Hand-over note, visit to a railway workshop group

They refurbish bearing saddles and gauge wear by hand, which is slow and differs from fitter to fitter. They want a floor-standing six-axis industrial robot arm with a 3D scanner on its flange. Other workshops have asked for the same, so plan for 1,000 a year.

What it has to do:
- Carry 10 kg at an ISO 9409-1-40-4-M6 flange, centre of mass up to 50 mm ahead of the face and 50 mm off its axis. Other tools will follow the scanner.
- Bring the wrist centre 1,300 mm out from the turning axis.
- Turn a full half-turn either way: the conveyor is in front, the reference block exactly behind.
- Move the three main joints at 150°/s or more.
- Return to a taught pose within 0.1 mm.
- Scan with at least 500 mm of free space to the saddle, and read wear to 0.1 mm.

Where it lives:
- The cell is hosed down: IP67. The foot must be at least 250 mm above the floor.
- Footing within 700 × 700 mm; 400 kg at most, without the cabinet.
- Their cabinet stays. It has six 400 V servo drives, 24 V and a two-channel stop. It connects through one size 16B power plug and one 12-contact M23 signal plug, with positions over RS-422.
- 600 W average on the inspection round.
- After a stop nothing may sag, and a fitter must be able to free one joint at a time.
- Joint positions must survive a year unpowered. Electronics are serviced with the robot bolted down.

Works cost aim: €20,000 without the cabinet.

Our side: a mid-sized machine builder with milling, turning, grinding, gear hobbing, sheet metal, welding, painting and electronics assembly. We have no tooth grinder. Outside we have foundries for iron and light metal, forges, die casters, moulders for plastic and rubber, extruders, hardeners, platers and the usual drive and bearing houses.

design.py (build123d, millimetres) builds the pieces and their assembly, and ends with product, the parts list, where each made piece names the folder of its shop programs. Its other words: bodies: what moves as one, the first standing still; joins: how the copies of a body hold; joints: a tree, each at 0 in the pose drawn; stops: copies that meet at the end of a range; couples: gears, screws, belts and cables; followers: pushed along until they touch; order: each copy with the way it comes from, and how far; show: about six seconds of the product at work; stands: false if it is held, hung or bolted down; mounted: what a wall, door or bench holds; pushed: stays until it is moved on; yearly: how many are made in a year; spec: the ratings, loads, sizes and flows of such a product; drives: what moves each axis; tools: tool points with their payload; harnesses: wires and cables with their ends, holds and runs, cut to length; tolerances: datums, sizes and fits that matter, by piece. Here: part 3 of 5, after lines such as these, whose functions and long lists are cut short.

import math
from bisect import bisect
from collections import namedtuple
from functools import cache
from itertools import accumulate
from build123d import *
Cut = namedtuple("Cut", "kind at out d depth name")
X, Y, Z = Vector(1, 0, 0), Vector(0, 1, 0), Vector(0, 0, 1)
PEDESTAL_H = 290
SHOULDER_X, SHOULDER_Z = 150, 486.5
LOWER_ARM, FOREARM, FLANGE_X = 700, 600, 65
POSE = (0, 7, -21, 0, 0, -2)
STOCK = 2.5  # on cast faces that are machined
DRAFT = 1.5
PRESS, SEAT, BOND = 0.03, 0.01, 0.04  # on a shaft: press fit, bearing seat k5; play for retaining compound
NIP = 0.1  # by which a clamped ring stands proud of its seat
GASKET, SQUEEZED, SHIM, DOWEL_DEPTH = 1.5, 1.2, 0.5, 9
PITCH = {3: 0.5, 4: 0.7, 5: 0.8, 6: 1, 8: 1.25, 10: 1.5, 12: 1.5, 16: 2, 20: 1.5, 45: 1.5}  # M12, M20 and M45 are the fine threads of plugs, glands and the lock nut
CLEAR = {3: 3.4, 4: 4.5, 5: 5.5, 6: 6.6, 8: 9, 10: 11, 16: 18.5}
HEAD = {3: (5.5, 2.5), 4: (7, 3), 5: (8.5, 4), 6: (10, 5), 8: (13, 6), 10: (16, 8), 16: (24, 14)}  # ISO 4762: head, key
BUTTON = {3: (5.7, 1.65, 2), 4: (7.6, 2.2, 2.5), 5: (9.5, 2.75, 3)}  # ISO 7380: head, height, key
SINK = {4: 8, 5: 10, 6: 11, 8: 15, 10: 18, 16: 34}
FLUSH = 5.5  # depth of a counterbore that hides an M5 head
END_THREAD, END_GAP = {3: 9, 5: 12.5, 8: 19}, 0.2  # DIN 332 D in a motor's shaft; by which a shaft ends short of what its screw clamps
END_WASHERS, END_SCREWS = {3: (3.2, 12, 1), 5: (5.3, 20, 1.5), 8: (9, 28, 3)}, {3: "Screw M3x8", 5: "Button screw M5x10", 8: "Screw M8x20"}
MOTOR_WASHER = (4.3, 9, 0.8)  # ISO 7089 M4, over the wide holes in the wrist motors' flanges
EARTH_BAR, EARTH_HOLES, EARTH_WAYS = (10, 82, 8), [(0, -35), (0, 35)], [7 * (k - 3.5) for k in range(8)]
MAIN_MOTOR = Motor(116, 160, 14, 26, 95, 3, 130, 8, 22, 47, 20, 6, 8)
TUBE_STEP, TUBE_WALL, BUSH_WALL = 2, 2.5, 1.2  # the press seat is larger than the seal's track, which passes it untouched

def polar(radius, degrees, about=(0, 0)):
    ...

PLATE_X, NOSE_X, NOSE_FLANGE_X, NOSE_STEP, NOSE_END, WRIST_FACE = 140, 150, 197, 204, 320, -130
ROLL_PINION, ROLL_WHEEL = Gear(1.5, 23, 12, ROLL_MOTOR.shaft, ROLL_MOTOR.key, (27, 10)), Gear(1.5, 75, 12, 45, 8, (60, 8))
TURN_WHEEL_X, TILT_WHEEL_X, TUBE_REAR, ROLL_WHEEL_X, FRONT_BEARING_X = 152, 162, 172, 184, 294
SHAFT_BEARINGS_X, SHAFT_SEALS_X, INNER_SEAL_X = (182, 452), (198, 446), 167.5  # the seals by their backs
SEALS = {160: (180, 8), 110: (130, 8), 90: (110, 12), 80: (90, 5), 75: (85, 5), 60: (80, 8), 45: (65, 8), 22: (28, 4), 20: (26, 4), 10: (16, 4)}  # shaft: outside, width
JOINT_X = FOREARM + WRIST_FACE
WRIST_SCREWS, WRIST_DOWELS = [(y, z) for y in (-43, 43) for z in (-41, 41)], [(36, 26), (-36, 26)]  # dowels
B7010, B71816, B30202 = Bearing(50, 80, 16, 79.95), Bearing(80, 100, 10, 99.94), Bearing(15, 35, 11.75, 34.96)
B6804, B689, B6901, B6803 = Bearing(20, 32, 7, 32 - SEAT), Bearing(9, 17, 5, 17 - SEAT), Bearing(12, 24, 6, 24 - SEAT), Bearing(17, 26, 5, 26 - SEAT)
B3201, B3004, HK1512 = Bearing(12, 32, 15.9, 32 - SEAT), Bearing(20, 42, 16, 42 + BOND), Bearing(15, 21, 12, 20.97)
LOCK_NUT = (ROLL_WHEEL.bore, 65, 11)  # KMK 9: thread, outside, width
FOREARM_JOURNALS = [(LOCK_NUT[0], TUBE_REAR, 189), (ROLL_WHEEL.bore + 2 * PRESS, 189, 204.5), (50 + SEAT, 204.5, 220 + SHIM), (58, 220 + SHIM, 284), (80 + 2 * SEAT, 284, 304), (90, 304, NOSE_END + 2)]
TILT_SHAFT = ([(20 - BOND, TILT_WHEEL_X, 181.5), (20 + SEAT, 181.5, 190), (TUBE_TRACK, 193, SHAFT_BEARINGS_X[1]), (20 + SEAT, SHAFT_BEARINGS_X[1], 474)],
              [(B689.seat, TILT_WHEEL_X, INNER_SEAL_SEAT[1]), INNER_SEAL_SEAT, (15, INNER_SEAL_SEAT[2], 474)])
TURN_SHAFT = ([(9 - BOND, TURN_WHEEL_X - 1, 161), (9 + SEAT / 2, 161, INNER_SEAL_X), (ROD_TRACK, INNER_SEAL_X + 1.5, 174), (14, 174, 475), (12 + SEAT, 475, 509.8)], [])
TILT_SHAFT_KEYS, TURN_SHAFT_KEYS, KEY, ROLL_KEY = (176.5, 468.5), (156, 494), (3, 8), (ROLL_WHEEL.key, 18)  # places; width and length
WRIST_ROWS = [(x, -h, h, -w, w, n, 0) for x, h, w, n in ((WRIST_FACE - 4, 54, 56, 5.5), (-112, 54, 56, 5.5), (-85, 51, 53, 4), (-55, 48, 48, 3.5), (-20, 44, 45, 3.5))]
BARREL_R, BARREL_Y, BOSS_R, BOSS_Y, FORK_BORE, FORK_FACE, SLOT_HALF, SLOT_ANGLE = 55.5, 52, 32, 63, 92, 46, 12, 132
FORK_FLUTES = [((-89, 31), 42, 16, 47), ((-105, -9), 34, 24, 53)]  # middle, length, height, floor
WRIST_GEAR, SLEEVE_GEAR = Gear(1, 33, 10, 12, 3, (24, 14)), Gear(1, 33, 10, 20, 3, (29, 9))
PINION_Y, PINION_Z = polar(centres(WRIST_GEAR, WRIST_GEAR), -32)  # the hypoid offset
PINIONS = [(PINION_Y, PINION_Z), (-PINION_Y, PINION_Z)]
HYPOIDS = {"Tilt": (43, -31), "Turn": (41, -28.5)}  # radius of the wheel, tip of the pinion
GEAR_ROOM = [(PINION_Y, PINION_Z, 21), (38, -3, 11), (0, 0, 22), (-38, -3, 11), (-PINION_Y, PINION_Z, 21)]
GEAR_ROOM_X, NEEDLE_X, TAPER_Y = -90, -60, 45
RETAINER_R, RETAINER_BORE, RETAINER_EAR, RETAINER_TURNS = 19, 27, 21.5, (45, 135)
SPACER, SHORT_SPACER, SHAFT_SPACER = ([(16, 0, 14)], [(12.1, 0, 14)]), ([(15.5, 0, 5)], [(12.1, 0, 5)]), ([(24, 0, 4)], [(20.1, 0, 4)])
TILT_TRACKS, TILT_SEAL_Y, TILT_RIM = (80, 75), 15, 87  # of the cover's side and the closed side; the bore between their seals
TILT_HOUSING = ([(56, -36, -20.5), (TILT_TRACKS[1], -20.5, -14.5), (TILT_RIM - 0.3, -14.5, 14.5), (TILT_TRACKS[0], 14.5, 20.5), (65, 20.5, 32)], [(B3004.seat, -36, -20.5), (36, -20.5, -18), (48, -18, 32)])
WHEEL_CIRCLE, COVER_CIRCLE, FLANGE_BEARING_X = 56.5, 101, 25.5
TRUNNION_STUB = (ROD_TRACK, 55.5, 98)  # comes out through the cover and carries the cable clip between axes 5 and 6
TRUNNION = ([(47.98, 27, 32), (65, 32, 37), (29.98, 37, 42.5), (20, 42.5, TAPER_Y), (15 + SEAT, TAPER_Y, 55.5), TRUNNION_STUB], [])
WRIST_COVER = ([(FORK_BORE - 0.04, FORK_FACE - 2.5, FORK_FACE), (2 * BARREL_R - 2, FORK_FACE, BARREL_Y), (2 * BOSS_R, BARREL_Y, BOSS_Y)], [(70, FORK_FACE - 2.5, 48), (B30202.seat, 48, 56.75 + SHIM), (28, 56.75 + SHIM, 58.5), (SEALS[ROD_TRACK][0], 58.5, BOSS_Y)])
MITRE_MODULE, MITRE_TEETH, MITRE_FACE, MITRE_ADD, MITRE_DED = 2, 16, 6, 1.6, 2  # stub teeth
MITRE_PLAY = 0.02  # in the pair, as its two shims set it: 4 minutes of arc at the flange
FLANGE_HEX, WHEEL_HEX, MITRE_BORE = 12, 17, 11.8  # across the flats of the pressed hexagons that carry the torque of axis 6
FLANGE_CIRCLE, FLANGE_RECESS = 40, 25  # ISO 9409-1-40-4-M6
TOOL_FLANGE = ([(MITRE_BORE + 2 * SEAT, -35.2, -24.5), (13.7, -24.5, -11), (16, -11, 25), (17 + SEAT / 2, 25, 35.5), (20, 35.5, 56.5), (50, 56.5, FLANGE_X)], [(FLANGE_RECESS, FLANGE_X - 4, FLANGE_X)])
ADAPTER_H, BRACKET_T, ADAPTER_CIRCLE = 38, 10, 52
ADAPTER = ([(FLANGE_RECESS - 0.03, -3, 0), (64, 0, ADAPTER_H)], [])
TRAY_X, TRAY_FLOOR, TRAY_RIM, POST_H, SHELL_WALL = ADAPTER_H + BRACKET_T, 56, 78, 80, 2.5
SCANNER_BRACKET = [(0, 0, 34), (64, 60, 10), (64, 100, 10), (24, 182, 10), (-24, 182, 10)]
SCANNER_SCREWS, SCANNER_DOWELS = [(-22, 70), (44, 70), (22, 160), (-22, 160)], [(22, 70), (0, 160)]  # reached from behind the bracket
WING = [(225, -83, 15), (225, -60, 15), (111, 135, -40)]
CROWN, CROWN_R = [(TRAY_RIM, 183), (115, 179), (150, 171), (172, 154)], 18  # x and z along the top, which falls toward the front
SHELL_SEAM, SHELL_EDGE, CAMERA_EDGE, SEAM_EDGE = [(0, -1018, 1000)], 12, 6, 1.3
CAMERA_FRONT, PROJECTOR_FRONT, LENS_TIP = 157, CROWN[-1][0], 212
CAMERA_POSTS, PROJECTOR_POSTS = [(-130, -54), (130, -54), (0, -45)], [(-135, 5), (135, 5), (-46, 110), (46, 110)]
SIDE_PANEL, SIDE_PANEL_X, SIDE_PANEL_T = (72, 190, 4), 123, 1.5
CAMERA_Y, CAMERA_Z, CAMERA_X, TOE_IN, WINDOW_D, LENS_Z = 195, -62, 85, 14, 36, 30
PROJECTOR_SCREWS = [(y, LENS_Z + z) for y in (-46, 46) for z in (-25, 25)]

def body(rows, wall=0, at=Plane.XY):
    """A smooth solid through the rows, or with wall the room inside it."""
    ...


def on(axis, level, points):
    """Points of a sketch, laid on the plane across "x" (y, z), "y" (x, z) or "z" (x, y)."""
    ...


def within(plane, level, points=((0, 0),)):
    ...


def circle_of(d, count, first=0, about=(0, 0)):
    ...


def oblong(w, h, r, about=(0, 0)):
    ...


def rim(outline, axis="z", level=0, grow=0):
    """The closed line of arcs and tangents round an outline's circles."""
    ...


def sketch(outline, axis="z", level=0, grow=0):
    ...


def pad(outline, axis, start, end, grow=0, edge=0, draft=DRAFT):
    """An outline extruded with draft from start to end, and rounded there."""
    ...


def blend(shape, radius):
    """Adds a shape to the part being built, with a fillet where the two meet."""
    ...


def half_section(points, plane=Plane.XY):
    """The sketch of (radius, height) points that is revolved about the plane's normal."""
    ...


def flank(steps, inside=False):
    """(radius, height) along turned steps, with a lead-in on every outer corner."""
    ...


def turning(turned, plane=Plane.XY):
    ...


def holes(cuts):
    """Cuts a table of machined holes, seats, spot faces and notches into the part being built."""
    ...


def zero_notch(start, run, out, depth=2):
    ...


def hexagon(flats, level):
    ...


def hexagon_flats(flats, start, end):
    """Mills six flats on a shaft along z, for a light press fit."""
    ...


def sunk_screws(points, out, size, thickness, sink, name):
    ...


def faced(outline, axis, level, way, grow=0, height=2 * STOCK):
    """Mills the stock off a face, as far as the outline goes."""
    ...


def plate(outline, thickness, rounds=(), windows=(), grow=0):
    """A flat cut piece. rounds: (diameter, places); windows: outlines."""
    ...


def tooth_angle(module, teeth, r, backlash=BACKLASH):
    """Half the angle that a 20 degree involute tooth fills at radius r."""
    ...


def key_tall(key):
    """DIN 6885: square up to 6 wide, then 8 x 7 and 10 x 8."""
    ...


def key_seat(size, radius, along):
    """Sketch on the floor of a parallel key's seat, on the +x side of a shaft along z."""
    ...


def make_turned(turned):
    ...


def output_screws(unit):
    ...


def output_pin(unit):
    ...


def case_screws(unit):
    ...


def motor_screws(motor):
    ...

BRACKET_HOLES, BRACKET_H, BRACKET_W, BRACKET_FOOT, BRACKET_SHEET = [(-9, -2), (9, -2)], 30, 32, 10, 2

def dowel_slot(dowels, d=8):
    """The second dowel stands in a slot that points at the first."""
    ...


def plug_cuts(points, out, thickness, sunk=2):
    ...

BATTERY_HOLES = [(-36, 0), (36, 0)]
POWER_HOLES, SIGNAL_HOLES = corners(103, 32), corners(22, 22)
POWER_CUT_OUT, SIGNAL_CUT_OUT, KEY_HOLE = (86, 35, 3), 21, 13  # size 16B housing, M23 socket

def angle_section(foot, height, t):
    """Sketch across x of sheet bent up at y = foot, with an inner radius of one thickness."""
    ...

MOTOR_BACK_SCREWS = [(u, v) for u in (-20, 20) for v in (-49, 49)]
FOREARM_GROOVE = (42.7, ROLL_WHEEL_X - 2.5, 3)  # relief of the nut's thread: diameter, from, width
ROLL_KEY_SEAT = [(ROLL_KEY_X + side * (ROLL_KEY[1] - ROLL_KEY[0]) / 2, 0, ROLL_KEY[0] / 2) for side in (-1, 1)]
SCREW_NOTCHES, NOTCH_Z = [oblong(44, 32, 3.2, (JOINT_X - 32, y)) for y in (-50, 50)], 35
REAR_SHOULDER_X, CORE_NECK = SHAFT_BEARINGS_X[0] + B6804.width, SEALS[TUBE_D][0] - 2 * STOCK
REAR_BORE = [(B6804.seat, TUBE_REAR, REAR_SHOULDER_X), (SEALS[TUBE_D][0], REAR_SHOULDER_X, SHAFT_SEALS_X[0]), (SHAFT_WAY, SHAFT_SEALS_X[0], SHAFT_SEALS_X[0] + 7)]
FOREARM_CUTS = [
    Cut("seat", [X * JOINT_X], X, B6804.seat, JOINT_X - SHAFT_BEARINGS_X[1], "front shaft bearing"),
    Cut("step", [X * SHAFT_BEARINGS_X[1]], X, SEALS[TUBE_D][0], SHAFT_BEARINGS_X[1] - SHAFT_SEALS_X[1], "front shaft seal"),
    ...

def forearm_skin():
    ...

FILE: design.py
def forearm_room():
    neck, (rear, front) = CORE_NECK / 2, SHAFT_SEALS_X
    wall = [(neck, TUBE_REAR - 10), (neck, rear + 2), (13.5, rear + 6), (13.5, 216), (20, 230), (20, 288), (31, 300), (41, 335), (39, 410), (39, front - 10), (neck, front - 4), (neck, JOINT_X + 10)]
    return Solid.revolve(half_section([(0, wall[0][1]), *wall, (0, wall[-1][1])], Plane.YZ), 360, Axis.X)


def make_forearm():
    d, start, width = FOREARM_GROOVE
    journals = flank(FOREARM_JOURNALS + [(130, NOSE_END + 2, NOSE_END + 3)])[:-4]
    with BuildPart() as forearm:
        add(forearm_skin())
        add(forearm_room(), mode=Mode.SUBTRACT)
        revolve(half_section([(0, NOSE_X), (0, TUBE_REAR), *journals, (64, NOSE_END + 2), (64, NOSE_X)], Plane.YZ), Axis.X, mode=Mode.SUBTRACT)
        revolve(half_section([(d / 2, start), (25, start), (25, start + width), (d / 2, start + width)], Plane.YZ), Axis.X, mode=Mode.SUBTRACT)
        revolve(half_section([(0, TUBE_REAR), *flank(REAR_BORE, inside=True), (0, REAR_BORE[-1][2])], Plane.YZ), Axis.X, mode=Mode.SUBTRACT)
        split(bisect_by=Plane.YZ.offset(JOINT_X), keep=Keep.BOTTOM)
        faced(ROLL_KEY_SEAT, "z", (ROLL_WHEEL.bore - ROLL_KEY[0]) / 2, 1)
        faced(dowel_slot(WRIST_DOWELS, 6), "x", JOINT_X, -1, height=DOWEL_DEPTH)
        for notch in SCREW_NOTCHES:
            for side in (-1, 1):
                faced(notch, "z", side * NOTCH_Z, side, height=22)
        holes(FOREARM_CUTS)
    return forearm.part


TURN_SHAFT_CUTS = [Cut("tap", [Z * TURN_SHAFT[0][-1][2]], Z, 5, 10, "end screw")]


def make_keyed_shaft(turned, keys, cuts=()):
    with BuildPart() as shaft:
        revolve(turning(turned), Axis.Z)
        for along in keys:
            radius = next(round(d) / 2 for d, start, end in turned[0] if start < along < end)
            extrude(key_seat(KEY, radius, along), KEY[0], dir=X, mode=Mode.SUBTRACT)
        holes(cuts)
    return shaft.part


def make_tilt_shaft():
    return make_keyed_shaft(TILT_SHAFT, TILT_SHAFT_KEYS)


def make_turn_shaft():
    return make_keyed_shaft(TURN_SHAFT, TURN_SHAFT_KEYS, TURN_SHAFT_CUTS)


# ---------------------------------------------------------------- wrist

COVER_SCREWS, WHEEL_SCREWS = circle_of(COVER_CIRCLE, 6, 30), circle_of(WHEEL_CIRCLE, 6, 30)
FORK_PLUGS, FORK_PLUG_SINK = [(Vector(-72, -53, 12), -Y), (Vector(-110, 0, -54), -Z)], 5  # grease goes in at the hypoid gears, and out under the spur gears
PINION_BEARING_X = GEAR_ROOM_X - NIP
PINION_SHOULDER_X = PINION_BEARING_X + B3201.width
RETAINER_SCREWS = [polar(side * RETAINER_EAR, turn, at) for at, turn in zip(PINIONS, RETAINER_TURNS) for side in (-1, 1)]
(OUTER_SEAL, TILT_SEAL_W), (INNER_SEAL, _), CENTRE_WAY = SEALS[TILT_TRACKS[0]], SEALS[TILT_TRACKS[1]], 28
TILT_SEAL_END = TILT_SEAL_Y + TILT_SEAL_W
FORK_CUTS = [
    Cut("seat", [Y * FORK_FACE], Y, FORK_BORE, FORK_FACE - TILT_SEAL_END, "cover spigot"),
    Cut("step", [Y * TILT_SEAL_END], Y, OUTER_SEAL, TILT_SEAL_W, "outer seal"),
    Cut("fit", [Y * TILT_SEAL_Y], Y, TILT_RIM, 2 * TILT_SEAL_Y, "tilt housing"),
    Cut("step", [-Y * TILT_SEAL_Y], Y, INNER_SEAL, TILT_SEAL_W, "inner seal"),
    Cut("fit", [-Y * TILT_SEAL_END], Y, INNER_SEAL - 2, TAPER_Y - TILT_SEAL_END, "room of the turn wheel"),
    Cut("seat", [-Y * TAPER_Y], Y, B30202.seat, B30202.width + SHIM, "taper bearing"),
    Cut("bore", [-Y * (TAPER_Y + B30202.width + SHIM)], Y, 28, 1.25, "shaft end relief"),
    Cut("tap", on("y", FORK_FACE, COVER_SCREWS), Y, 4, 9, "cover screws"),
    Cut("seat", on("x", GEAR_ROOM_X, PINIONS), -X, B3201.seat, B3201.width - NIP, "pinion bearings"),
    Cut("seat", on("x", PINION_SHOULDER_X, PINIONS), -X, HK1512.seat, NEEDLE_X + HK1512.width - PINION_SHOULDER_X, "needle bearings"),
    Cut("drill", on("x", NEEDLE_X + HK1512.width, PINIONS), -X, 16, 16, "pinion ways"),
    Cut("bore", [X * GEAR_ROOM_X], -X, CENTRE_WAY, 50, "way to the flange's end screw"),
    Cut("tap", on("x", GEAR_ROOM_X, RETAINER_SCREWS), -X, 4, 10, "retainer screws"),
    Cut("tap", on("x", WRIST_FACE, WRIST_SCREWS), -X, 6, 12, "forearm screws"),
    Cut("ream", on("x", WRIST_FACE, WRIST_DOWELS), -X, 6, 12, "forearm dowels"),
    Cut("sink", [-Y * BOSS_Y], -Y, 28, 0.8, "recess in the boss"),
    Cut("sink", [-Y * (BOSS_Y - 0.8)], -Y, 5, 0.8, "dimple"),
    zero_notch((BARREL_R, -32, 0), Y * 64, X),
    *(cut for p, out in FORK_PLUGS for cut in plug_cuts([p], out, 14, FORK_PLUG_SINK))]


@cache
def fork_skin():
    with BuildPart() as skin:
        add(body(WRIST_ROWS, at=Plane((0, 0, 0), X, -Y)))
        blend(pad([(0, 0, BARREL_R)], "y", 2, -BARREL_Y, edge=5, draft=1) + pad([(0, 0, BARREL_R)], "y", 2, FORK_FACE + STOCK, draft=1), 3)
        blend(pad([(0, 0, BOSS_R + 1)], "y", 2 - BARREL_Y, -BOSS_Y, edge=3, draft=5), 3)
        add(pad([(-66, PINION_Z, 7)], "y", -40, -BARREL_Y, edge=2, draft=5))
        for side in (-1, 1):
            for middle, length, height, floor in FORK_FLUTES:
                add(pad(oblong(length, height, 7, middle), "y", side * 58, side * floor, grow=1, edge=2, draft=8), mode=Mode.SUBTRACT)
            split(bisect_by=Plane((WRIST_FACE - STOCK - 1, 0, 0), Z, X.rotate(Axis.Z, side * DRAFT)))
    return skin.part


@cache
def fork_slot():
    """The way of the tool flange and its neck."""
    start = Plane((0, 0, 0), X.rotate(Axis.Y, -SLOT_ANGLE), Y)
    wide = Plane((0, 0, 0), X.rotate(Axis.Y, -SLOT_ANGLE - 10), Y)
    with BuildPart() as slot:
        revolve(half_section([(30, -SLOT_HALF), (70, -SLOT_HALF), (70, SLOT_HALF), (30, SLOT_HALF)], start), Axis.Y, 2 * SLOT_ANGLE)
        revolve(half_section([(BARREL_R + 0.3, -27), (76, -27), (76, 27), (BARREL_R + 0.3, 27)], wide), Axis.Y, 2 * SLOT_ANGLE + 20)
    return slot.part


@cache
def fork_room():
    with BuildPart() as room:
        extrude(sketch(oblong(73, 26, 12, (-2.5, 15)), "x", GEAR_ROOM_X + 8), 60, dir=X)  # grease room, clear of the cover's screws
        extrude(sketch([(0, 0, FORK_BORE / 2 + 8)], "y"), TILT_SEAL_END + 2, both=True, mode=Mode.SUBTRACT)  # bridge that holds the seals
        for d, floor in ((INNER_SEAL - 2, -TAPER_Y), (TILT_RIM, -TILT_SEAL_Y), (FORK_BORE, TILT_SEAL_END)):
            extrude(sketch([(0, 0, d / 2 - STOCK)], "y", floor + STOCK), FORK_FACE + 10 - floor, dir=Y)
        add(fork_slot())
    return room.part


def make_wrist_fork():
    with BuildPart() as fork:
        add(fork_skin())
        add(fork_room(), mode=Mode.SUBTRACT)
        split(bisect_by=Plane.YZ.offset(WRIST_FACE))
        faced([(0, 0, BARREL_R + 1)], "y", FORK_FACE, 1, height=10)
        faced(GEAR_ROOM, "x", GEAR_ROOM_X, -1, height=45)
        holes(FORK_CUTS)
    return fork.part


def make_drilled(turned, cuts):
    with BuildPart() as piece:
        revolve(turning(turned), Axis.Z)
        holes(cuts)
    return piece.part

WRIST_CLIP = Plane((*polar(25, 140), BOSS_Y), X.rotate(Axis.Z, -40), Z)
TILT_CLIP = Plane(Z * TRUNNION_STUB[2], X.rotate(Axis.Z, -55), Z)
WRIST_COVER_CUTS = [Cut("drill", on("z", BARREL_Y, COVER_SCREWS), Z, CLEAR[4], 6, "screws"), Cut("tap", [WRIST_CLIP.origin], Z, 6, 10, "hose clip")]
TRUNNION_CUTS = [Cut("drill", on("z", 37, WHEEL_SCREWS), Z, CLEAR[4], 5, "wheel screws"), Cut("tap", [TILT_CLIP.origin], Z, 6, 10, "cable clip")]
TILT_CUTS = [
    *(Cut("bore", [out * 44], out, 22, 24, "shaft way") for out in (X, -X)),
    *(Cut("fit", [out * 44], out, B6803.seat, 44 - FLANGE_BEARING_X + SHIM, "bearings, and seal or cap") for out in (X, -X)),
    *(Cut("drill", [out * 32.5 + Z * 24], out, 5, 10, "grease way") for out in (X, -X)),
    Cut("tap", on("z", 32, WHEEL_SCREWS), Z, 4, 10.5, "wheel screws")]
FLANGE_SCREWS, FLANGE_PIN = circle_of(FLANGE_CIRCLE, 4, 45), [(0, FLANGE_CIRCLE / 2)]
TOOL_FLANGE_CUTS = [
    Cut("tap through", on("z", FLANGE_X, FLANGE_SCREWS), Z, 6, 8.5, "tool screws"),
    Cut("ream", on("z", FLANGE_X, FLANGE_PIN), Z, 6, 6, "tool dowel"),
    Cut("tap", [Z * TOOL_FLANGE[0][0][1]], -Z, 5, 10, "end screw"),
    *(zero_notch(out * 24.5 + Z * FLANGE_X, out * 3, Z, 8.8) for out in (X, -X))]  # both meet the fork's notch only when axes 5 and 6 are at zero


def make_wrist_cover():
    return make_drilled(WRIST_COVER, WRIST_COVER_CUTS)


def make_trunnion():
    return make_drilled(TRUNNION, TRUNNION_CUTS)


def make_tilt_housing():
    return make_drilled(TILT_HOUSING, TILT_CUTS)


def make_tool_flange():
    """ISO 9409-1-40-4-M6, in one with the shaft of axis 6."""
    with BuildPart() as flange:
        revolve(turning(TOOL_FLANGE), Axis.Z)
        hexagon_flats(FLANGE_HEX, *TOOL_FLANGE[0][1][1:])
        holes(TOOL_FLANGE_CUTS)
    return flange.part


def make_shaft_spacer():
    return make_turned(SHAFT_SPACER)


def make_spacer():
    return make_turned(SPACER)


def make_short_spacer():
    return make_turned(SHORT_SPACER)


RETAINER_T = 4


def make_bearing_retainer():
    """Clamps the outer ring of a pinion's bearing against a thrust of 1.3 kN."""
    ears = [(-RETAINER_EAR, 0), (RETAINER_EAR, 0)]
    return plate([ring for ear in ears for ring in ((*ear, 5), (0, 0, RETAINER_R))], RETAINER_T, [(CLEAR[4], ears), (RETAINER_BORE, [(0, 0)])])


MITRE_R = MITRE_MODULE * MITRE_TEETH / 2
MITRE_TOE = 1 - MITRE_FACE / (MITRE_R * math.sqrt(2))


def back_cone(height, share=1):
    """(radius, z) of a point at that height over the pitch cone, whose apex is the origin; share 1 is the heel."""
    return share * (MITRE_R + height / math.sqrt(2)), share * (MITRE_R - height / math.sqrt(2))


def mitre_gap():
    """(height, half width) across a tooth gap, on the plane that touches the back cone."""
    teeth, gap = MITRE_TEETH * math.sqrt(2), []
    for height in (-MITRE_DED, -1.1, -0.4, 0.3, 1, MITRE_ADD + 0.3):
        r, z = back_cone(height)
        x, y = polar(r, 180 / MITRE_TEETH - math.sqrt(2) * tooth_angle(MITRE_MODULE, teeth, r * math.sqrt(2), MITRE_PLAY / 2 / MITRE_MODULE))
        share = 2 * MITRE_R / (x + z)
        gap.append((share * (x - z) / math.sqrt(2), share * y))
    return gap


def mitre_blank(steps):
    """Outer flank of a mitre gear with the given steps behind its cone."""
    toe, heel, back = back_cone(MITRE_ADD, MITRE_TOE), back_cone(MITRE_ADD), back_cone(-3.5)
    return [(toe[0] + 0.07, 11), heel, back, (steps[0][0] / 2, back[1]), *flank(steps)[2:]]


MITRE_GEAR_HUB = [(20.5, 18.5, FLANGE_BEARING_X), (B6803.bore + SEAT / 2, FLANGE_BEARING_X, 35.3)]
MITRE_SOCKET_END = 25
MITRE_SHAFT = [(25, 18.5, 20), (B3004.bore + SEAT, 20, 36.7), (19.2, 36.7, 44.7), (B30202.bore + SEAT, 44.7, 55.5)]


def make_mitre(steps, bore):
    outer, gap = mitre_blank(steps), mitre_gap()
    inner = flank([(bore, outer[0][1], outer[-1][1])], inside=True) if bore else [(0, outer[0][1]), (0, outer[-1][1])]
    across = [(h, -w) for h, w in gap[::-1]] + gap
    ends = [Wire.make_polygon([(back_cone(h, share)[0], w * share, back_cone(h, share)[1]) for h, w in across]) for share in (0.6, 1.1)]
    with BuildPart() as gear:
        revolve(half_section(outer + inner[::-1]), Axis.Z)
        with PolarLocations(0, MITRE_TEETH):
            add(Solid.make_loft(ends, ruled=True), mode=Mode.SUBTRACT)
        if bore:
            extrude(hexagon(FLANGE_HEX, 0), MITRE_SOCKET_END, dir=Z, mode=Mode.SUBTRACT)
        else:
            hexagon_flats(WHEEL_HEX, *steps[2][1:])
    return gear.part


def make_mitre_gear():
    return make_mitre(MITRE_GEAR_HUB, MITRE_BORE)


def make_mitre_shaft():
    return make_mitre(MITRE_SHAFT, 0)


# ---------------------------------------------------------------- scanner

ADAPTER_SCREWS = circle_of(ADAPTER_CIRCLE, 4)
ADAPTER_CUTS = [
    *sunk_screws(on("z", ADAPTER_H, FLANGE_SCREWS), Z, 6, ADAPTER_H, ADAPTER_H - 12, "flange screws"),
    Cut("tap", on("z", ADAPTER_H, ADAPTER_SCREWS), Z, 5, 14, "bracket screws"),
    Cut("ream", on("z", 0, FLANGE_PIN), -Z, 6, 7, "dowel")]
SCANNER_BRACKET_CUTS = [
    *sunk_screws(on("z", BRACKET_T, ADAPTER_SCREWS), Z, 5, BRACKET_T, FLUSH, "adapter screws"),
    Cut("drill", on("z", BRACKET_T, FLANGE_SCREWS), Z, SINK[6], BRACKET_T, "ways to the flange screws"),
    Cut("drill", on("z", BRACKET_T, SCANNER_SCREWS), Z, CLEAR[5], BRACKET_T, "scanner screws"),
    Cut("ream", on("z", BRACKET_T, SCANNER_DOWELS), Z, 6, BRACKET_T + 0.3, "scanner dowels")]


def make_scanner_adapter():
    return make_drilled(ADAPTER, ADAPTER_CUTS)


def make_scanner_bracket(drilled=True):
    with BuildPart() as bracket:
        extrude(sketch(SCANNER_BRACKET), BRACKET_T, dir=Z)
        holes(SCANNER_BRACKET_CUTS * drilled)
    return bracket.part


def scanner_outline(top):
    """Two wings for the cameras under a narrow crown."""
    left = [*WING, (44, top - CROWN_R, CROWN_R)]
    return [(0, -1073, -1000), *left, *((-y, z, r) for y, z, r in left[::-1])]


TRAY, POSTS = scanner_outline(CROWN[0][1]), CAMERA_POSTS + PROJECTOR_POSTS
CAMERA_SIDE, CAMERA_BRACKET = 29, (62, 8, 56)  # width, half the foot, height
CAMERA_SEATS = [Plane((TRAY_FLOOR, side * CAMERA_Y, CAMERA_Z - CAMERA_SIDE / 2 - BRACKET_SHEET + CAMERA_BRACKET[1]), -Y, X) for side in (-1, 1)]
CAMERA_FEET = [(-26, -2), (26, -2)]
CAMERA_HOLES = [(0, CAMERA_X - TRAY_FLOOR)] + [polar(16, 90 + side * TOE_IN, (0, CAMERA_X - TRAY_FLOOR)) for side in (-1, 1)]
DATA_SOCKET, SUPPLY_SOCKET = SOCKETS = [Vector(67, y, CROWN[0][1] + 1) for y in (-22, 22)]
TRAY_SLOT_DEPTH = 5
TRAY_CUTS = [
    Cut("tap through", on("x", TRAY_X, SCANNER_SCREWS), -X, 5, 10, "bracket screws"),
    Cut("ream", on("x", TRAY_X, SCANNER_DOWELS[:1]), -X, 6, 10, "dowel"),
    Cut("tap through", on("x", TRAY_FLOOR, POSTS + PROJECTOR_SCREWS) + [p for seat in CAMERA_SEATS for p in within(seat, 0, CAMERA_FEET)], X, 4, 8, "posts, projector and cameras"),
    Cut("tap through", SOCKETS, Z, 12, 10, "sockets")]


@cache
def tray_casting():
    with BuildPart() as tray:
        add(pad(TRAY, "x", TRAY_RIM + STOCK, TRAY_X - 1.8, edge=4, draft=2))
        extrude(sketch(oblong(68, 5, 2, (0, DATA_SOCKET.Z - 2.5)), "x", TRAY_RIM + STOCK), 25, dir=-X)
        add(pad(TRAY, "x", TRAY_RIM + STOCK, TRAY_FLOOR + 1.8, -5, edge=2, draft=2), mode=Mode.SUBTRACT)
    return tray.part


def make_scanner_tray():
    """The stiff back of the scanner, which keeps projector and cameras true to each other."""
    with BuildPart() as tray:
        add(tray_casting())
        split(bisect_by=Plane.YZ.offset(TRAY_X))
        split(bisect_by=Plane.YZ.offset(TRAY_RIM), keep=Keep.BOTTOM)
        faced(TRAY, "x", TRAY_FLOOR, 1, grow=-5, height=30)
        faced(dowel_slot(SCANNER_DOWELS, 6), "x", TRAY_X, 1, height=TRAY_SLOT_DEPTH)
        holes(TRAY_CUTS)
    return tray.part


POST_TOP = TRAY_FLOOR + POST_H
WINDOWS = [(side * (CAMERA_Y - (CAMERA_FRONT - CAMERA_X) * math.tan(math.radians(TOE_IN))), CAMERA_Z) for side in (-1, 1)]
SHELLS = {"camera": (CAMERA_FRONT, CAMERA_POSTS, [(*p, WINDOW_D / 2 - 3) for p in WINDOWS]),
          "projector": (PROJECTOR_FRONT, PROJECTOR_POSTS, [(0, LENS_Z, 20), *((y, z, 2.5) for y in range(-20, 21, 10) for z in (100, 110, 120))])}  # vents


def shell_body(name, wall):
    """Both shells stand flush on the tray's outline, and meet in one arched seam."""
    with BuildPart() as shell:
        if name == "camera":
            add(pad(TRAY, "x", TRAY_RIM, CAMERA_FRONT - wall, -wall, CAMERA_EDGE - wall, draft=1))
            add(pad(SHELL_SEAM, "x", TRAY_RIM - 1, LENS_TIP, -wall - 0.2, draft=1), mode=Mode.INTERSECT)
        else:
            shorter = 1 - wall / (PROJECTOR_FRONT - TRAY_RIM)
            rises = [((x - TRAY_RIM) * shorter, top) for x, top in CROWN]
            add(Solid.make_loft([rim(scanner_outline(top), "x", TRAY_RIM + rise, -wall - rise * math.tan(math.radians(1))) for rise, top in rises]))
            fillet(shell.faces().sort_by(Axis.X)[-1].edges(), SHELL_EDGE - wall)
            add(pad(SHELL_SEAM, "x", TRAY_RIM - 1, LENS_TIP, wall + 0.2, draft=-1), mode=Mode.SUBTRACT)
        (_, low, radius), = SHELL_SEAM
        seam = shell.faces().sort_by_distance((SIDE_PANEL_X, 0, low + radius))[0]
        chamfer([edge for edge in seam.edges() if edge.center().X > TRAY_RIM + 1], SEAM_EDGE)
    return shell.part


@cache
def shell_forms(name):
    """The outside and the inside of a moulded shell, with its screw wells and openings."""
    front, posts, openings = SHELLS[name]
    with BuildPart() as outside:
        add(shell_body(name, 0))
        for post in posts:
            add(pad([(*post, 6)], "x", front + 1, POST_TOP + SHELL_WALL, edge=SEAM_EDGE, draft=1), mode=Mode.SUBTRACT)
            add(pad([(*post, CLEAR[4] / 2)], "x", POST_TOP, front, draft=0), mode=Mode.SUBTRACT)
        for opening in openings:
            add(pad([opening], "x", front - SHELL_WALL, front + 1, draft=-2), mode=Mode.SUBTRACT)
    with BuildPart() as inside:
        add(shell_body(name, SHELL_WALL))
        for post in posts:
            add(pad([(*post, 8)], "x", front, POST_TOP, edge=2.5, draft=1), mode=Mode.SUBTRACT)
        fillet([edge for mouth in inside.faces().sort_by(Axis.X)[-1].inner_wires() for edge in mouth.edges()], SEAM_EDGE)
    return outside.part, inside.part


def make_shell(name):
    outside, inside = shell_forms(name)
    with BuildPart() as shell:
        add(outside)
        add(inside, mode=Mode.SUBTRACT)
    return shell.part


def make_camera_shell():
    return make_shell("camera")


def make_projector_shell():
    return make_shell("projector")


def side_panel_seat(side):
    """The middle of a wing's sloping face."""
    slope = (rim(TRAY, "x", TRAY_RIM).edges().filter_by(GeomType.LINE).group_by(SortBy.LENGTH)[-1]).sort_by(Axis((0, 0, 0), Y * side))[-1]
    along = slope @ 1 - slope @ 0
    out = X.cross(along * math.copysign(1, along.Y))
    return Plane(slope.center(), X, out).location * Rot(0, 1, 0) * Pos(SIDE_PANEL_X - TRAY_RIM, 0, 0)


def make_side_panel():
    """It stiffens the wing's long flat wall, and takes the knocks."""
    return plate(oblong(*SIDE_PANEL), SIDE_PANEL_T)


def make_camera_bracket():
    """One camera screw stands in either of two holes, for the left or the right toe-in."""
    width, foot, height = CAMERA_BRACKET
    with BuildPart() as bracket:
        extrude(angle_section(foot, height, BRACKET_SHEET), width / 2, both=True)
        with Locations(*CAMERA_FEET):
            Hole(CLEAR[4] / 2)
        holes([Cut("drill", on("y", foot, CAMERA_HOLES), Y, CLEAR[3], BRACKET_SHEET, "camera screws")])
    return bracket.part


# ---------------------------------------------------------------- bought units and standard parts

def make_screw(size, length):
    head, key = HEAD[size]
    with BuildPart() as screw:
        revolve(half_section([(0, -length), (0.42 * size, -length), (size / 2, 0.08 * size - length), (size / 2, 0), (head / 2, 0), (head / 2, 0.9 * size), (0.45 * head, size), (0, size)]), Axis.Z)
        with BuildSketch(Plane.XY.offset(size)):
            RegularPolygon(key / 2, 6, major_radius=False)
        extrude(amount=-0.55 * size, mode=Mode.SUBTRACT)
    return screw.part


def make_button_screw(size, length):
    head, high, key = BUTTON[size]
    with BuildPart() as screw:
        revolve(half_section([(0, -length), (size / 2, -length), (size / 2, 0), (head / 2, 0), (head / 2, 0.2 * high), (0.4 * head, 0.7 * high), (0.26 * head, high), (0, high)]), Axis.Z)
        with BuildSketch(Plane.XY.offset(high)):
            RegularPolygon(key / 2, 6, major_radius=False)
        extrude(amount=-0.7 * high, mode=Mode.SUBTRACT)
    return screw.part


def make_set_screw(size, length):
    with BuildPart() as screw:
        revolve(turning(([(size, -length, 0)], [])), Axis.Z)
        extrude(hexagon(size / 2, 0), 0.6 * size, dir=-Z, mode=Mode.SUBTRACT)
    return screw.part


def make_lock_nut():
    thread, outside, width = LOCK_NUT
    with BuildPart() as nut:
        revolve(turning(([(outside, 0, width)], [(thread, 0, width)])), Axis.Z)
        with PolarLocations(outside / 2, 4):
            Box(5, 6, 2 * width, mode=Mode.SUBTRACT)
    return nut.part


def make_end_cap(d):
    return make_turned(([(d, 0, 4)], [(d - 3.5, 1, 4)]))


def make_edge_bush(unit):
    """It lines the mouth of a cable tube, so that the harness slides on rounded nylon."""
    r = unit.tube / 2 - TUBE_WALL
    with BuildPart() as bush:
        revolve(half_section([(r - BUSH_WALL, -12), (r - 0.4, -12), (r + 0.02, -11), (r + 0.02, 0), (r + BUSH_WALL, 0), (r + BUSH_WALL, 2), (r - BUSH_WALL, 2)]), Axis.Z)
        fillet(bush.edges().filter_by(GeomType.CIRCLE).group_by(Axis.Z)[-1].sort_by(SortBy.RADIUS)[0], 2)
    return bush.part


def make_dowel(d, length):
    return make_turned(([(d, 0, length)], []))


def make_ring(bore, outside, width):
    with BuildPart() as ring:
        revolve(half_section([(bore / 2, 0), (outside / 2, 0), (outside / 2, width), (bore / 2, width)]), Axis.Z)
    return ring.part


def make_circlip(bore, outside, width):
    with BuildPart() as clip:
        revolve(half_section([(bore / 2, 0), (outside / 2, 0), (outside / 2, width), (bore / 2, width)]), Axis.Z, 330)
    return clip.part


def make_key(size):
    with BuildPart() as key:
        extrude(key_seat(size, 0, 0), key_tall(size[0]), dir=X)
    return key.part


def make_o_ring(bore, cord):
    with BuildPart() as ring:
        Torus((bore + cord) / 2, cord / 2)
    return ring.part


def make_lip_seal(shaft, outside, width):
    r, h = shaft / 2, (outside - shaft) / 2
    with BuildPart() as seal:
        revolve(half_section([(r + a * h, b * width) for a, b in ((0.2, 0), (0.92, 0), (1, 0.08), (1, 0.92), (0.92, 1), (0.75, 1), (0.72, 0.3), (0.35, 0.3), (0.35, 0.95), (0.2, 0.95), (0, 0.72), (0.2, 0.3))]), Axis.Z)
    return seal.part


def raceway(bearing, play):
    r, w = bearing.bore / 2 + 0.16 * (bearing.outside - bearing.bore) + play, bearing.width
    return [(r, 0.3 * w), (r - 0.06 * w, 0.42 * w), (r - 0.06 * w, 0.58 * w), (r, 0.7 * w)]


def make_inner_ring(bearing):
    race, r, w = raceway(bearing, 0), bearing.bore / 2, bearing.width
    with BuildPart() as ring:
        revolve(half_section([(r, 0.3), (r + 0.3, 0), (race[0][0], 0), *race, (race[0][0], w), (r + 0.3, w), (r, w - 0.3)]), Axis.Z)
    return ring.part


def make_outer_ring(bearing):
    """With its balls or rollers, cage and shields."""
    race, r, w = raceway(bearing, 0.02), bearing.outside / 2, bearing.width
    lip = r - 0.14 * (bearing.outside - bearing.bore)
    with BuildPart() as ring:
        revolve(half_section([(r, 0.3), (r - 0.3, 0), (lip, 0), (lip - 0.1, 0.4), (race[0][0], 0.4), *race, (race[0][0], w - 0.8), (lip - 0.1, w - 0.8), (lip, w), (r - 0.3, w), (r, w - 0.3)]), Axis.Z)
    return ring.part


CONE_WIDTH, CUP_START, CUP_BORE, CUP_ANGLE = 11, 1.75, 27, 13  # of the 30202


def cup_race(z, play=0):
    return CUP_BORE / 2 + (B30202.width - z) * math.tan(math.radians(CUP_ANGLE)) - play, z


def make_cone():
    """With its rollers and cage."""
    r, heel = B30202.bore / 2, cup_race(CUP_START, 0.01)
    with BuildPart() as cone:
        revolve(half_section([(r, 0.3), (r + 0.3, 0), (heel[0] - 3, 0), (heel[0] - 3, CUP_START), heel, cup_race(CONE_WIDTH, 0.01), (r + 0.3, CONE_WIDTH), (r, CONE_WIDTH - 0.3)]), Axis.Z)
    return cone.part


def make_cup():
    r, w = B30202.outside / 2, B30202.width
    with BuildPart() as cup:
        revolve(half_section([(r, CUP_START + 0.3), (r - 0.3, CUP_START), cup_race(CUP_START), cup_race(w), (r - 0.3, w), (r, w - 0.3)]), Axis.Z)
    return cup.part


def main_bearing(unit):
    """Diameter, from and to of the angular contact pair in a reducer, and where the input's bearing begins."""
    return unit.boss + 20, unit.case[0] + 12, unit.case[1] - 12, unit.case[1] - 18


def make_reducer_case(unit):
    (d, a, b, _), (c0, c1), (f0, f1) = main_bearing(unit), unit.case, unit.flange
    with BuildPart() as case:
        revolve(turning(([(unit.body - 0.12, c0, f0), (unit.flange_d, f0, f1), (unit.body, f1, c1)], [(unit.boss + 0.06, c0, a), (d + 0.06, a, b), (unit.boss + 0.06, b, c1)])), Axis.Z)
        with Locations((0, 0, c0 + 2)):
            add(make_ring(unit.body - 3.2, unit.body + 1, 2.7), mode=Mode.SUBTRACT)
        with Locations(*on("z", f1, case_screws(unit))):
            Hole(CLEAR[unit.case_screw] / 2)
    return case.part


def make_reducer_output(unit):
    (d, a, b, s), end = main_bearing(unit), unit.case[1]
    with BuildPart() as output:
        revolve(turning(([(unit.pilot - 0.03, -5, 0), (unit.boss, 0, a + 0.02), (d, a + 0.02, b - 0.02), (unit.boss, b - 0.02, end)],
                         [(unit.tube + TUBE_STEP, -5, s), (unit.sleeve + 10.2, s, s + 6), (unit.sleeve + 0.04, s + 6, end)])), Axis.Z)
        holes([Cut("tap", on("z", 0, output_screws(unit)), -Z, unit.out_screw, 2 * unit.out_screw, "")])
        with Locations(*on("z", -6, output_pin(unit))):
            add(make_dowel(6, 12))
    return output.part


def make_reducer_input(unit, wheel):
    s, neck, top = main_bearing(unit)[3], unit.case[1] + 1, unit.wheel + wheel.width
    with BuildPart() as sleeve:
        revolve(turning(([(unit.sleeve + 10, s + 0.03, s + 5.97), (unit.sleeve, s + 5.97, neck), (unit.sleeve + 12, neck, unit.wheel), (unit.sleeve - BOND, unit.wheel, top)], [(unit.tube + 2, s + 0.03, top)])), Axis.Z)
        extrude(key_seat((wheel.key, wheel.width - 2), unit.sleeve / 2, top - wheel.width / 2), key_tall(wheel.key), dir=X)
    return sleeve.part


def motor_sockets(motor):
    """Mouths of the power and resolver sockets, and the way that their plugs come out."""
    if motor.side < 60:
        return [Vector(x, 0, motor.length + motor.cap + 3) for x in (8, -8)], Z
    if motor is MAIN_MOTOR:
        return [Vector(-15, y, motor.length + motor.cap + 5.5) for y in (8, -8)], X
    return [Vector(motor.side / 4 + 3, y * motor.side, motor.length + motor.cap / 2) for y in (0.13, -0.13)], X


def rotor_steps(motor, play):
    journal, drum = motor.shaft + 4 + play, motor.side / 2 + 10 * play
    return [(journal, motor.seat - motor.reach, 20 - play), (drum, 20 - play, 0.6 * motor.length + play), (journal, 0.6 * motor.length + play, motor.length + 20 * play)]


def make_motor_case(motor):
    """Stator, brake and resolver housing of a servo motor."""
    mouths, out = motor_sockets(motor)
    with BuildPart() as case:
        extrude(sketch(oblong(motor.side, motor.side, motor.side / 12)), motor.length, dir=Z)
        for u, v in motor_screws(motor):
            faced([(u, v, SINK[max(motor.screw, 5)] / 2 + 0.5), (1.3 * u, 1.3 * v, 0.15 * motor.side)], "z", motor.flange, 1, height=motor.length)
        with Locations(*on("z", motor.flange, motor_screws(motor))):
            Hole(max(CLEAR[motor.screw], 5.5) / 2)
        extrude(sketch([(0, 0, motor.spigot / 2 - 0.015)]), motor.neck, dir=-Z)
        cap = max(motor.side / 2, 36)
        extrude(sketch(oblong(cap, cap, 4), "z", motor.length), motor.cap, dir=Z)
        with Locations(*(Plane(p - out * 6, Y, out) for p in mouths)):
            Box(13, 11, 12)
        bore = rotor_steps(motor, 0.04)
        revolve(turning(([(bore[0][0], -motor.neck - 2, bore[0][2]), *bore[1:]], [])), Axis.Z, mode=Mode.SUBTRACT)
        add(make_ring(motor.spigot + 1.4, motor.spigot + 6.8, 1.6), mode=Mode.SUBTRACT)
        if motor is MAIN_MOTOR:
            holes([Cut("tap", on("z", motor.length, MOTOR_BACK_SCREWS), Z, 5, 12, "")])
    return case.part


def make_motor_rotor(motor):
    """Its shaft end is k5, with a key and a centre thread."""
    with BuildPart() as rotor:
        revolve(turning(([(motor.shaft + (SEAT if motor.shaft > 10 else SEAT / 2), END_GAP - motor.reach, motor.seat - motor.reach), *rotor_steps(motor, 0)], [])), Axis.Z)
        extrude(key_seat((motor.key, motor.seat - 3), motor.shaft / 2, motor.seat / 2 - motor.reach), motor.key, dir=X)
        holes([Cut("tap", [Z * (END_GAP - motor.reach)], -Z, motor.end, END_THREAD[motor.end], "")])
    return rotor.part


PINION_GEAR_X = PINION_BEARING_X - SPACER[0][0][2] - WRIST_GEAR.width - WRIST_GEAR.hub[1]
PINION_KEY, PINION_END = PINION_GEAR_X + 16, PINION_GEAR_X + END_GAP


def make_hypoid_pinion(kind):
    tip, collar = HYPOIDS[kind][1], PINION_SHOULDER_X + SHIM
    steps = flank([(B3201.bore + SEAT, PINION_END, collar), (17, collar, NEEDLE_X - 2), (HK1512.bore - SEAT, NEEDLE_X - 2, -44)])
    with BuildPart() as pinion:
        revolve(half_section([(0, PINION_END), *steps[:-1], (6.3, tip), (0, tip)]), Axis.Z)
        extrude(key_seat(KEY, B3201.bore / 2, PINION_KEY), KEY[0], dir=X, mode=Mode.SUBTRACT)
        holes([Cut("tap", [Z * PINION_END], -Z, 5, 10, "")])
    return pinion.part


def make_hypoid_wheel(kind):
    r = HYPOIDS[kind][0]
    hub = [(15, 43), (15, 37)] if kind == "Tilt" else [(12, 43), (12, TAPER_Y), (0, TAPER_Y), (0, 37)]
    with BuildPart() as wheel:
        revolve(half_section([(r - 9.5, 37), (r - 9.5, 34.4), (r, 35.3), (r, 43), *hub]), Axis.Z)
        if kind == "Tilt":
            holes([Cut("drill", on("z", 43, WHEEL_SCREWS), Z, CLEAR[4], 7, "")])
        else:
            extrude(hexagon(WHEEL_HEX, 0), TAPER_Y, dir=Z, mode=Mode.SUBTRACT)
    return wheel.part


def make_oil_plug():
    with BuildPart() as plug:
        revolve(turning(([(12, -10, 0), (17, 0, 3.5)], [])), Axis.Z)
        with BuildSketch(Plane.XY.offset(3.5)):
            RegularPolygon(3, 6, major_radius=False)
        extrude(amount=-6, mode=Mode.SUBTRACT)
    return plug.part


def make_standoff(size, flats, length, stud):
    with BuildPart() as standoff:
        with BuildSketch():
            RegularPolygon(flats / 2, 6, major_radius=False)
        extrude(amount=length)
        extrude(sketch([(0, 0, size / 2)]), stud, dir=-Z)
        faced([(0, 0, size / 2)], "z", length, -1, height=min(length - 1.5, 10))
    return standoff.part


CONDUIT_BORE, CONDUIT_D, CONDUIT_STOP = 12, 16.6, 6  # corrugated nylon conduit NW 12; where it ends in its gland


def make_gland(thread, flats, height, conduit=False):
    with BuildPart() as gland:
        with BuildSketch():
            RegularPolygon(flats / 2, 6, major_radius=False)
        extrude(amount=4)
        revolve(turning(([(thread, -6, 0), (flats - 2, 0, height)], [])), Axis.Z)
        if conduit:
            with Locations((0, 0, height)):
                CounterBoreHole(CONDUIT_BORE / 2, CONDUIT_D / 2, height - CONDUIT_STOP)
    return gland.part


POWER_FLANGE, SIGNAL_FLANGE, SOCKET_TAIL = oblong(113, 43, 4), oblong(29, 29, 3), 14


def make_power_socket():
    with BuildPart() as socket:
        add(plate(POWER_FLANGE, 4, [(CLEAR[4], POWER_HOLES)]))
        extrude(sketch(oblong(93, 43, 4)), 28, dir=Z)
        extrude(sketch(oblong(84, 34, 3)), SOCKET_TAIL, dir=-Z)
        faced(oblong(85, 35, 3), "z", 14, 1, height=20)
    return socket.part


def make_power_socket_gasket():
    return plate(POWER_FLANGE, GASKET, [(CLEAR[4], POWER_HOLES)], [oblong(*POWER_CUT_OUT)])


def make_signal_socket_gasket():
    return plate(SIGNAL_FLANGE, GASKET, [(CLEAR[3], SIGNAL_HOLES), (SIGNAL_CUT_OUT, [(0, 0)])])


def make_signal_socket():
    with BuildPart() as socket:
        add(plate(SIGNAL_FLANGE, 2, [(CLEAR[3], SIGNAL_HOLES)]))
        revolve(turning(([(20, -SOCKET_TAIL, 0), (23, 0, 22)], [(19, 10, 22)])), Axis.Z)
    return socket.part


def make_earth_bar():
    """One terminal for each earth wire."""
    width, length, height = EARTH_BAR
    with BuildPart() as bar:
        add(plate(oblong(width, length, 1), height, [(CLEAR[5], EARTH_HOLES)]))
        for y in EARTH_WAYS:
            extrude(sketch([(0, y, 2.75)], "z", height), 3, dir=Z)
        holes([Cut("drill", [Vector(width / 2, y, height / 2) for y in EARTH_WAYS], X, 4, width - 2, "")])
    return bar.part


def make_battery():
    with BuildPart() as battery:
        add(plate(oblong(80, 16, 3), 2, [(CLEAR[3], BATTERY_HOLES)]))
        extrude(sketch(oblong(62, 36, 4)), 20, dir=Z)
    return battery.part


def clip_middle(bore):
    return Vector(0, bore / 2 + 10, bore / 2 + 2)


def make_hose_clip(bore):
    """P-clip; the hose runs along x."""
    _, reach, height = clip_middle(bore)
    with BuildPart() as clip:
        with BuildSketch(Plane.YZ):
            with Locations((reach / 2 - 4, 1)):
                Rectangle(reach + 8, 2)
            with Locations((reach, height)):
                Circle(bore / 2 + 1.8)
                Circle(bore / 2, mode=Mode.SUBTRACT)
        extrude(amount=7.5, both=True)
        Hole(CLEAR[6] / 2)
    return clip.part


def make_projector():
    tip = LENS_TIP - TRAY_FLOOR
    with BuildPart() as projector:
        add(plate(oblong(104, 64, 4, (0, LENS_Z)), 4, [(CLEAR[4], PROJECTOR_SCREWS)]))
        extrude(sketch(oblong(76, 76, 5, (0, LENS_Z)), "z", 7), 90, dir=Z)
        extrude(sketch(oblong(70, 24, 3, (0, LENS_Z + 18)), "z", 4), 3, dir=Z)
        with Locations((0, LENS_Z)):
            add(make_turned(([(34, 97, tip - 26), (38, tip - 26, tip)], [(32, tip - 4, tip)])))
    return projector.part


def make_camera():
    """Its origin is the rear screw hole underneath; it looks along x."""
    with BuildPart() as camera:
        extrude(sketch(oblong(36, CAMERA_SIDE, 2, (6, 0))), CAMERA_SIDE, dir=Z)
        revolve(turning(([(25, 24, 30), (28, 30, 62)], [(24, 59, 62)]), Plane((0, 0, CAMERA_SIDE / 2), Y, X)), Axis((0, 0, CAMERA_SIDE / 2), X))
        holes([Cut("tap", on("z", 0, [(0, 0), (16, 0)]), -Z, 3, 5.5, "")])
    return camera.part


SHIMS = {"12x18": (12.1, 18), "20x28": (20.1, 28), "22x26": (22.5, 25.9), "25x35": (25, 34.8), "50x62": (50.1, 62)}  # drawn at the middle thickness of their sets
WHITE, IRON, CAST_ALUMINIUM, GEAR_STEEL = "white paint", "ductile iron", "aluminium A356", "case-hardening steel 16MnCr5"


def bought(name, grams=None, material="steel", finish="steel", **more):
    return {"bought": name, "material": material, "finish": finish, **({"grams": grams} if grams else {}), **more}


def threads(size, points, start, end, male=False):
    return [{"male": male, "d": size, "pitch": PITCH[size], "from": [*p, start], "to": [*p, end]} for p in points]


def located(face, **fits):
    """A seating face, and the spigots, bores and bearing seats that stand true to it, by their bands on the sizes as drawn."""
    features = [{"at": [round(v, 3) for v in p], "size": band, "position": 0.05, "ra": 1.6} for band, points in fits.items() for p in points]
    return {"general": "ISO 2768-mK", "datums": [[round(v, 3) for v in face], features[0]["at"]], "features": features}


def reducer_pieces(size, name, unit, grams):
    return {f"{size} reducer case": bought(name, grams[0]), f"{size} reducer input": bought(name, grams[2]),
            f"{size} reducer output": bought(name, grams[1], threads=threads(unit.out_screw, output_screws(unit), 0, 2 * unit.out_screw))}


def motor_pieces(size, motor, name, grams, finish="black paint", **more):
    tip = END_GAP - motor.reach
    return {f"{size} motor": bought(name, grams[0], "aluminium", finish, **more),
            f"{size} motor rotor": bought(name, grams[1], threads=threads(motor.end, [(0, 0)], tip, tip + END_THREAD[motor.end]))}


def standoff_piece(size, length, stud):
    return bought(f"hexagon standoff M{size} x {length}, male and female", finish="zinc steel",
                  threads=threads(size, [(0, 0)], 0, -stud, True) + threads(size, [(0, 0)], length, max(1.5, length - 10)))


BEARING_NAMES = {7010: "angular contact ball bearing 7010, 50 x 80 x 16, 23 kN", 71816: "thin section angular contact ball bearing 71816, 80 x 100 x 10, 14 kN",
                 3201: "double row angular contact ball bearing 3201, 12 x 32 x 15.9, 10 kN", 3004: "double row angular contact ball bearing 3004, 20 x 42 x 16, 14 kN",
                 30202: "taper roller bearing, cone and cup, bore 15, outside 35, width 11.75, 15 kN",
                 689: "sealed ball bearing 689 2RS, 9 x 17 x 5, 1.3 kN", 6804: "sealed ball bearing 6804 2RS, 20 x 32 x 7, 4 kN", 6901: "sealed ball bearing 6901 2RS, 12 x 24 x 6, 2.9 kN", 6803: "BEARING 6803"}
STANDARDS = {"Screw": "ISO4762", "Button screw": "ISO7380", "Set screw": "ISO4026", "Dowel": "ISO2338", "O-ring": "ORING", "Washer": "ISO7089"}  # cap screws are of class 12.9


# ---------------------------------------------------------------- where each copy stands, in the order of assembly

FOOT = Pos(0, 0, PEDESTAL_H)
LINK_1 = FOOT * Rot(0, 0, POSE[0])
LINK_2 = LINK_1 * Pos(SHOULDER_X, 0, SHOULDER_Z) * Rot(0, POSE[1], 0)
LINK_3 = LINK_2 * Pos(0, 0, LOWER_ARM) * Rot(0, POSE[2], 0)
LINK_4 = LINK_3 * Rot(POSE[3], 0, 0)
WRIST = LINK_4 * Pos(FOREARM, 0, 0)
LINK_5 = WRIST * Rot(0, POSE[4], 0)
LINK_6 = LINK_5 * Rot(POSE[5], 0, 0)
TOOL = LINK_6 * Pos(FLANGE_X, 0, 0)
LINKS = ["base", "frame", "lower arm", "arm housing", "forearm", "tilt housing", "flange"]
FLIP = Rot(180, 0, 0)

places, bodies, joins, joints, couples, order = {}, {name: [] for name in LINKS}, [], [], [], []


def spot(place, point=(0, 0, 0)):
    return [round(v, 4) for v in (place * Pos(point)).position]


def way_of(place, way=Z):
    return [round(v, 6) for v in (place * Pos(way)).position - place.position]


def along_x(x, at=(0, 0), turn=0, side=1):
    """A piece's z laid along the forearm, its x turned from +y."""
    return Location(Plane((x, *at), Y.rotate(Axis.X, turn), X * side))


def copy_of(piece, body_name, place):
    places.setdefault(piece, []).append(place)
    name = f"{piece}-{len(places[piece])}"
    bodies.setdefault(body_name, []).append(name)
    return name


def put(steps, piece, body_name, place, way=Z, travel=60, press=None, **how):
    """One copy, brought in along a way of its own coordinates."""
    name = copy_of(piece, body_name, place)
    steps.append({"put": [name], **(how or {"from": way_of(place, way), "travel": travel})})
    if press:
        joins.append([name, press, "press"])
    return name


def put_all(steps, piece, body_name, link, points, out, travel=None):
    """Screws, dowels or plugs that go in side by side."""
    names = [copy_of(piece, body_name, link * Location(Plane(p, z_dir=out))) for p in points]
    steps.append({"put": names, "from": way_of(link, out), "travel": travel or int(piece.split("x")[-1]) + 2})
    return names


def put_each(steps, piece, body_name, link, points, out, side=None):
    """Screws that come in from the side, or from all round the forearm, and then go along their holes."""
    for p in points:
        put(steps, piece, body_name, link * Location(Plane(p, z_dir=out)), path=[way_of(link, out * (int(piece.split("x")[-1]) + (22 if side else 50))), way_of(link, (side or Vector(0, p.Y, p.Z).normalized()) * 80)])


def put_unit(steps, parts, place, way=Z, travel=60):
    """The parts of one bought unit: (piece, body, turn about z)."""
    names = [copy_of(piece, body_name, place * Rot(0, 0, turn)) for piece, body_name, turn in parts]
    steps.append({"put": names, "from": way_of(place, way), "travel": travel})
    return names


def put_bearing(steps, name, place, way, outside, inside, travel=40, outer_fit="press"):
    """outside, inside: (body, the copy that seats the ring)."""
    rings = put_unit(steps, [(f"Bearing {name} outer ring", outside[0], 0), (f"Bearing {name} inner ring", inside[0], 0)], place, way, travel)
    joins.extend([ring, seat[1], fit] for ring, seat, fit in zip(rings, (outside, inside), (outer_fit, "press")))


def put_key(steps, body_name, shaft, radius, along, piece="Key 3x8"):
    return put(steps, piece, body_name, shaft * Pos(radius, 0, along), path=[way_of(shaft, X * 4), way_of(shaft, -Z * 50)] if along > 150 > along - 100 else [way_of(shaft, X * 50)])


def put_end_screw(steps, body_name, end, travel=60, size=5):
    """Washer and screw that clamp what is on a shaft."""
    put(steps, f"End washer M{size}", body_name, end, Z, travel)
    put_all(steps, END_SCREWS[size], body_name, end, [Z * END_WASHERS[size][2]], Z, travel)


def put_plugs(steps, body_name, link, plugs, sunk):
    for p, out in plugs:
        put_all(steps, "Oil plug", body_name, link, [p - out * sunk], out, 18)

def put_dowels(steps, piece, body_name, link, points, out, into):
    joins.extend([name, into, "press"] for name in put_all(steps, piece, body_name, link, points, out))


def group(name, steps):
    order.append({"group": name, "steps": steps})
    return "@" + name


def put_group(steps, name, inner, place, way, travel):
    steps.append({"put": [group(name, inner)], "from": way_of(place, way), "travel": travel})


def hinge(name, parent, child, place, axis=Z, **more):
    joints.append({"name": name, "type": "hinge", "on": parent, "moves": child, "at": spot(place), "axis": way_of(place, axis), **more})


def meshed(turn, gear, mate, toward=0):
    """How far the mate, which stands toward that angle, is turned when the gear is turned by turn."""
    return toward + 180 + 180 / mate.teeth - (turn - toward) * gear.teeth / mate.teeth


def turn_between(place, other):
    return Vector(way_of(place, X)).get_signed_angle(Vector(way_of(other, X)), Vector(way_of(place)))


def put_motor(steps, n, name, motor, body_name, seat, wheel, wheel_place, screw):
    """A motor, which goes in with its pinion on."""
    bench, rotor = [], f"rotor {n}"
    parts = put_unit(bench, [(f"{name} motor", body_name, 0), (f"{name} motor rotor", rotor, turn_between(seat, wheel_place))], seat)
    pinion = put(bench, wheel, rotor, wheel_place, press=parts[1], path=[way_of(seat, Z * -40)])  # keyed, and drawn on by the shaft's own thread, so that no force reaches the motor's bearings
    put_end_screw(bench, rotor, seat * Pos(0, 0, -motor.reach) * FLIP, 40, motor.end)
    put(bench, f"O-ring {motor.spigot + 2}x2", body_name, seat * Pos(0, 0, 0.8), -Z)
    put_group(steps, f"motor {n}", bench, seat, Z, 160)
    head = motor.flange
    if motor.screw == 4:
        put_all(steps, "Washer M4", body_name, seat, on("z", head, motor_screws(motor)), Z, motor.length)
        head += MOTOR_WASHER[2]
    put_all(steps, screw, body_name, seat, on("z", head, motor_screws(motor)), Z)
    hinge(rotor, body_name, rotor, seat * Pos(0, 0, 10))
    return pinion
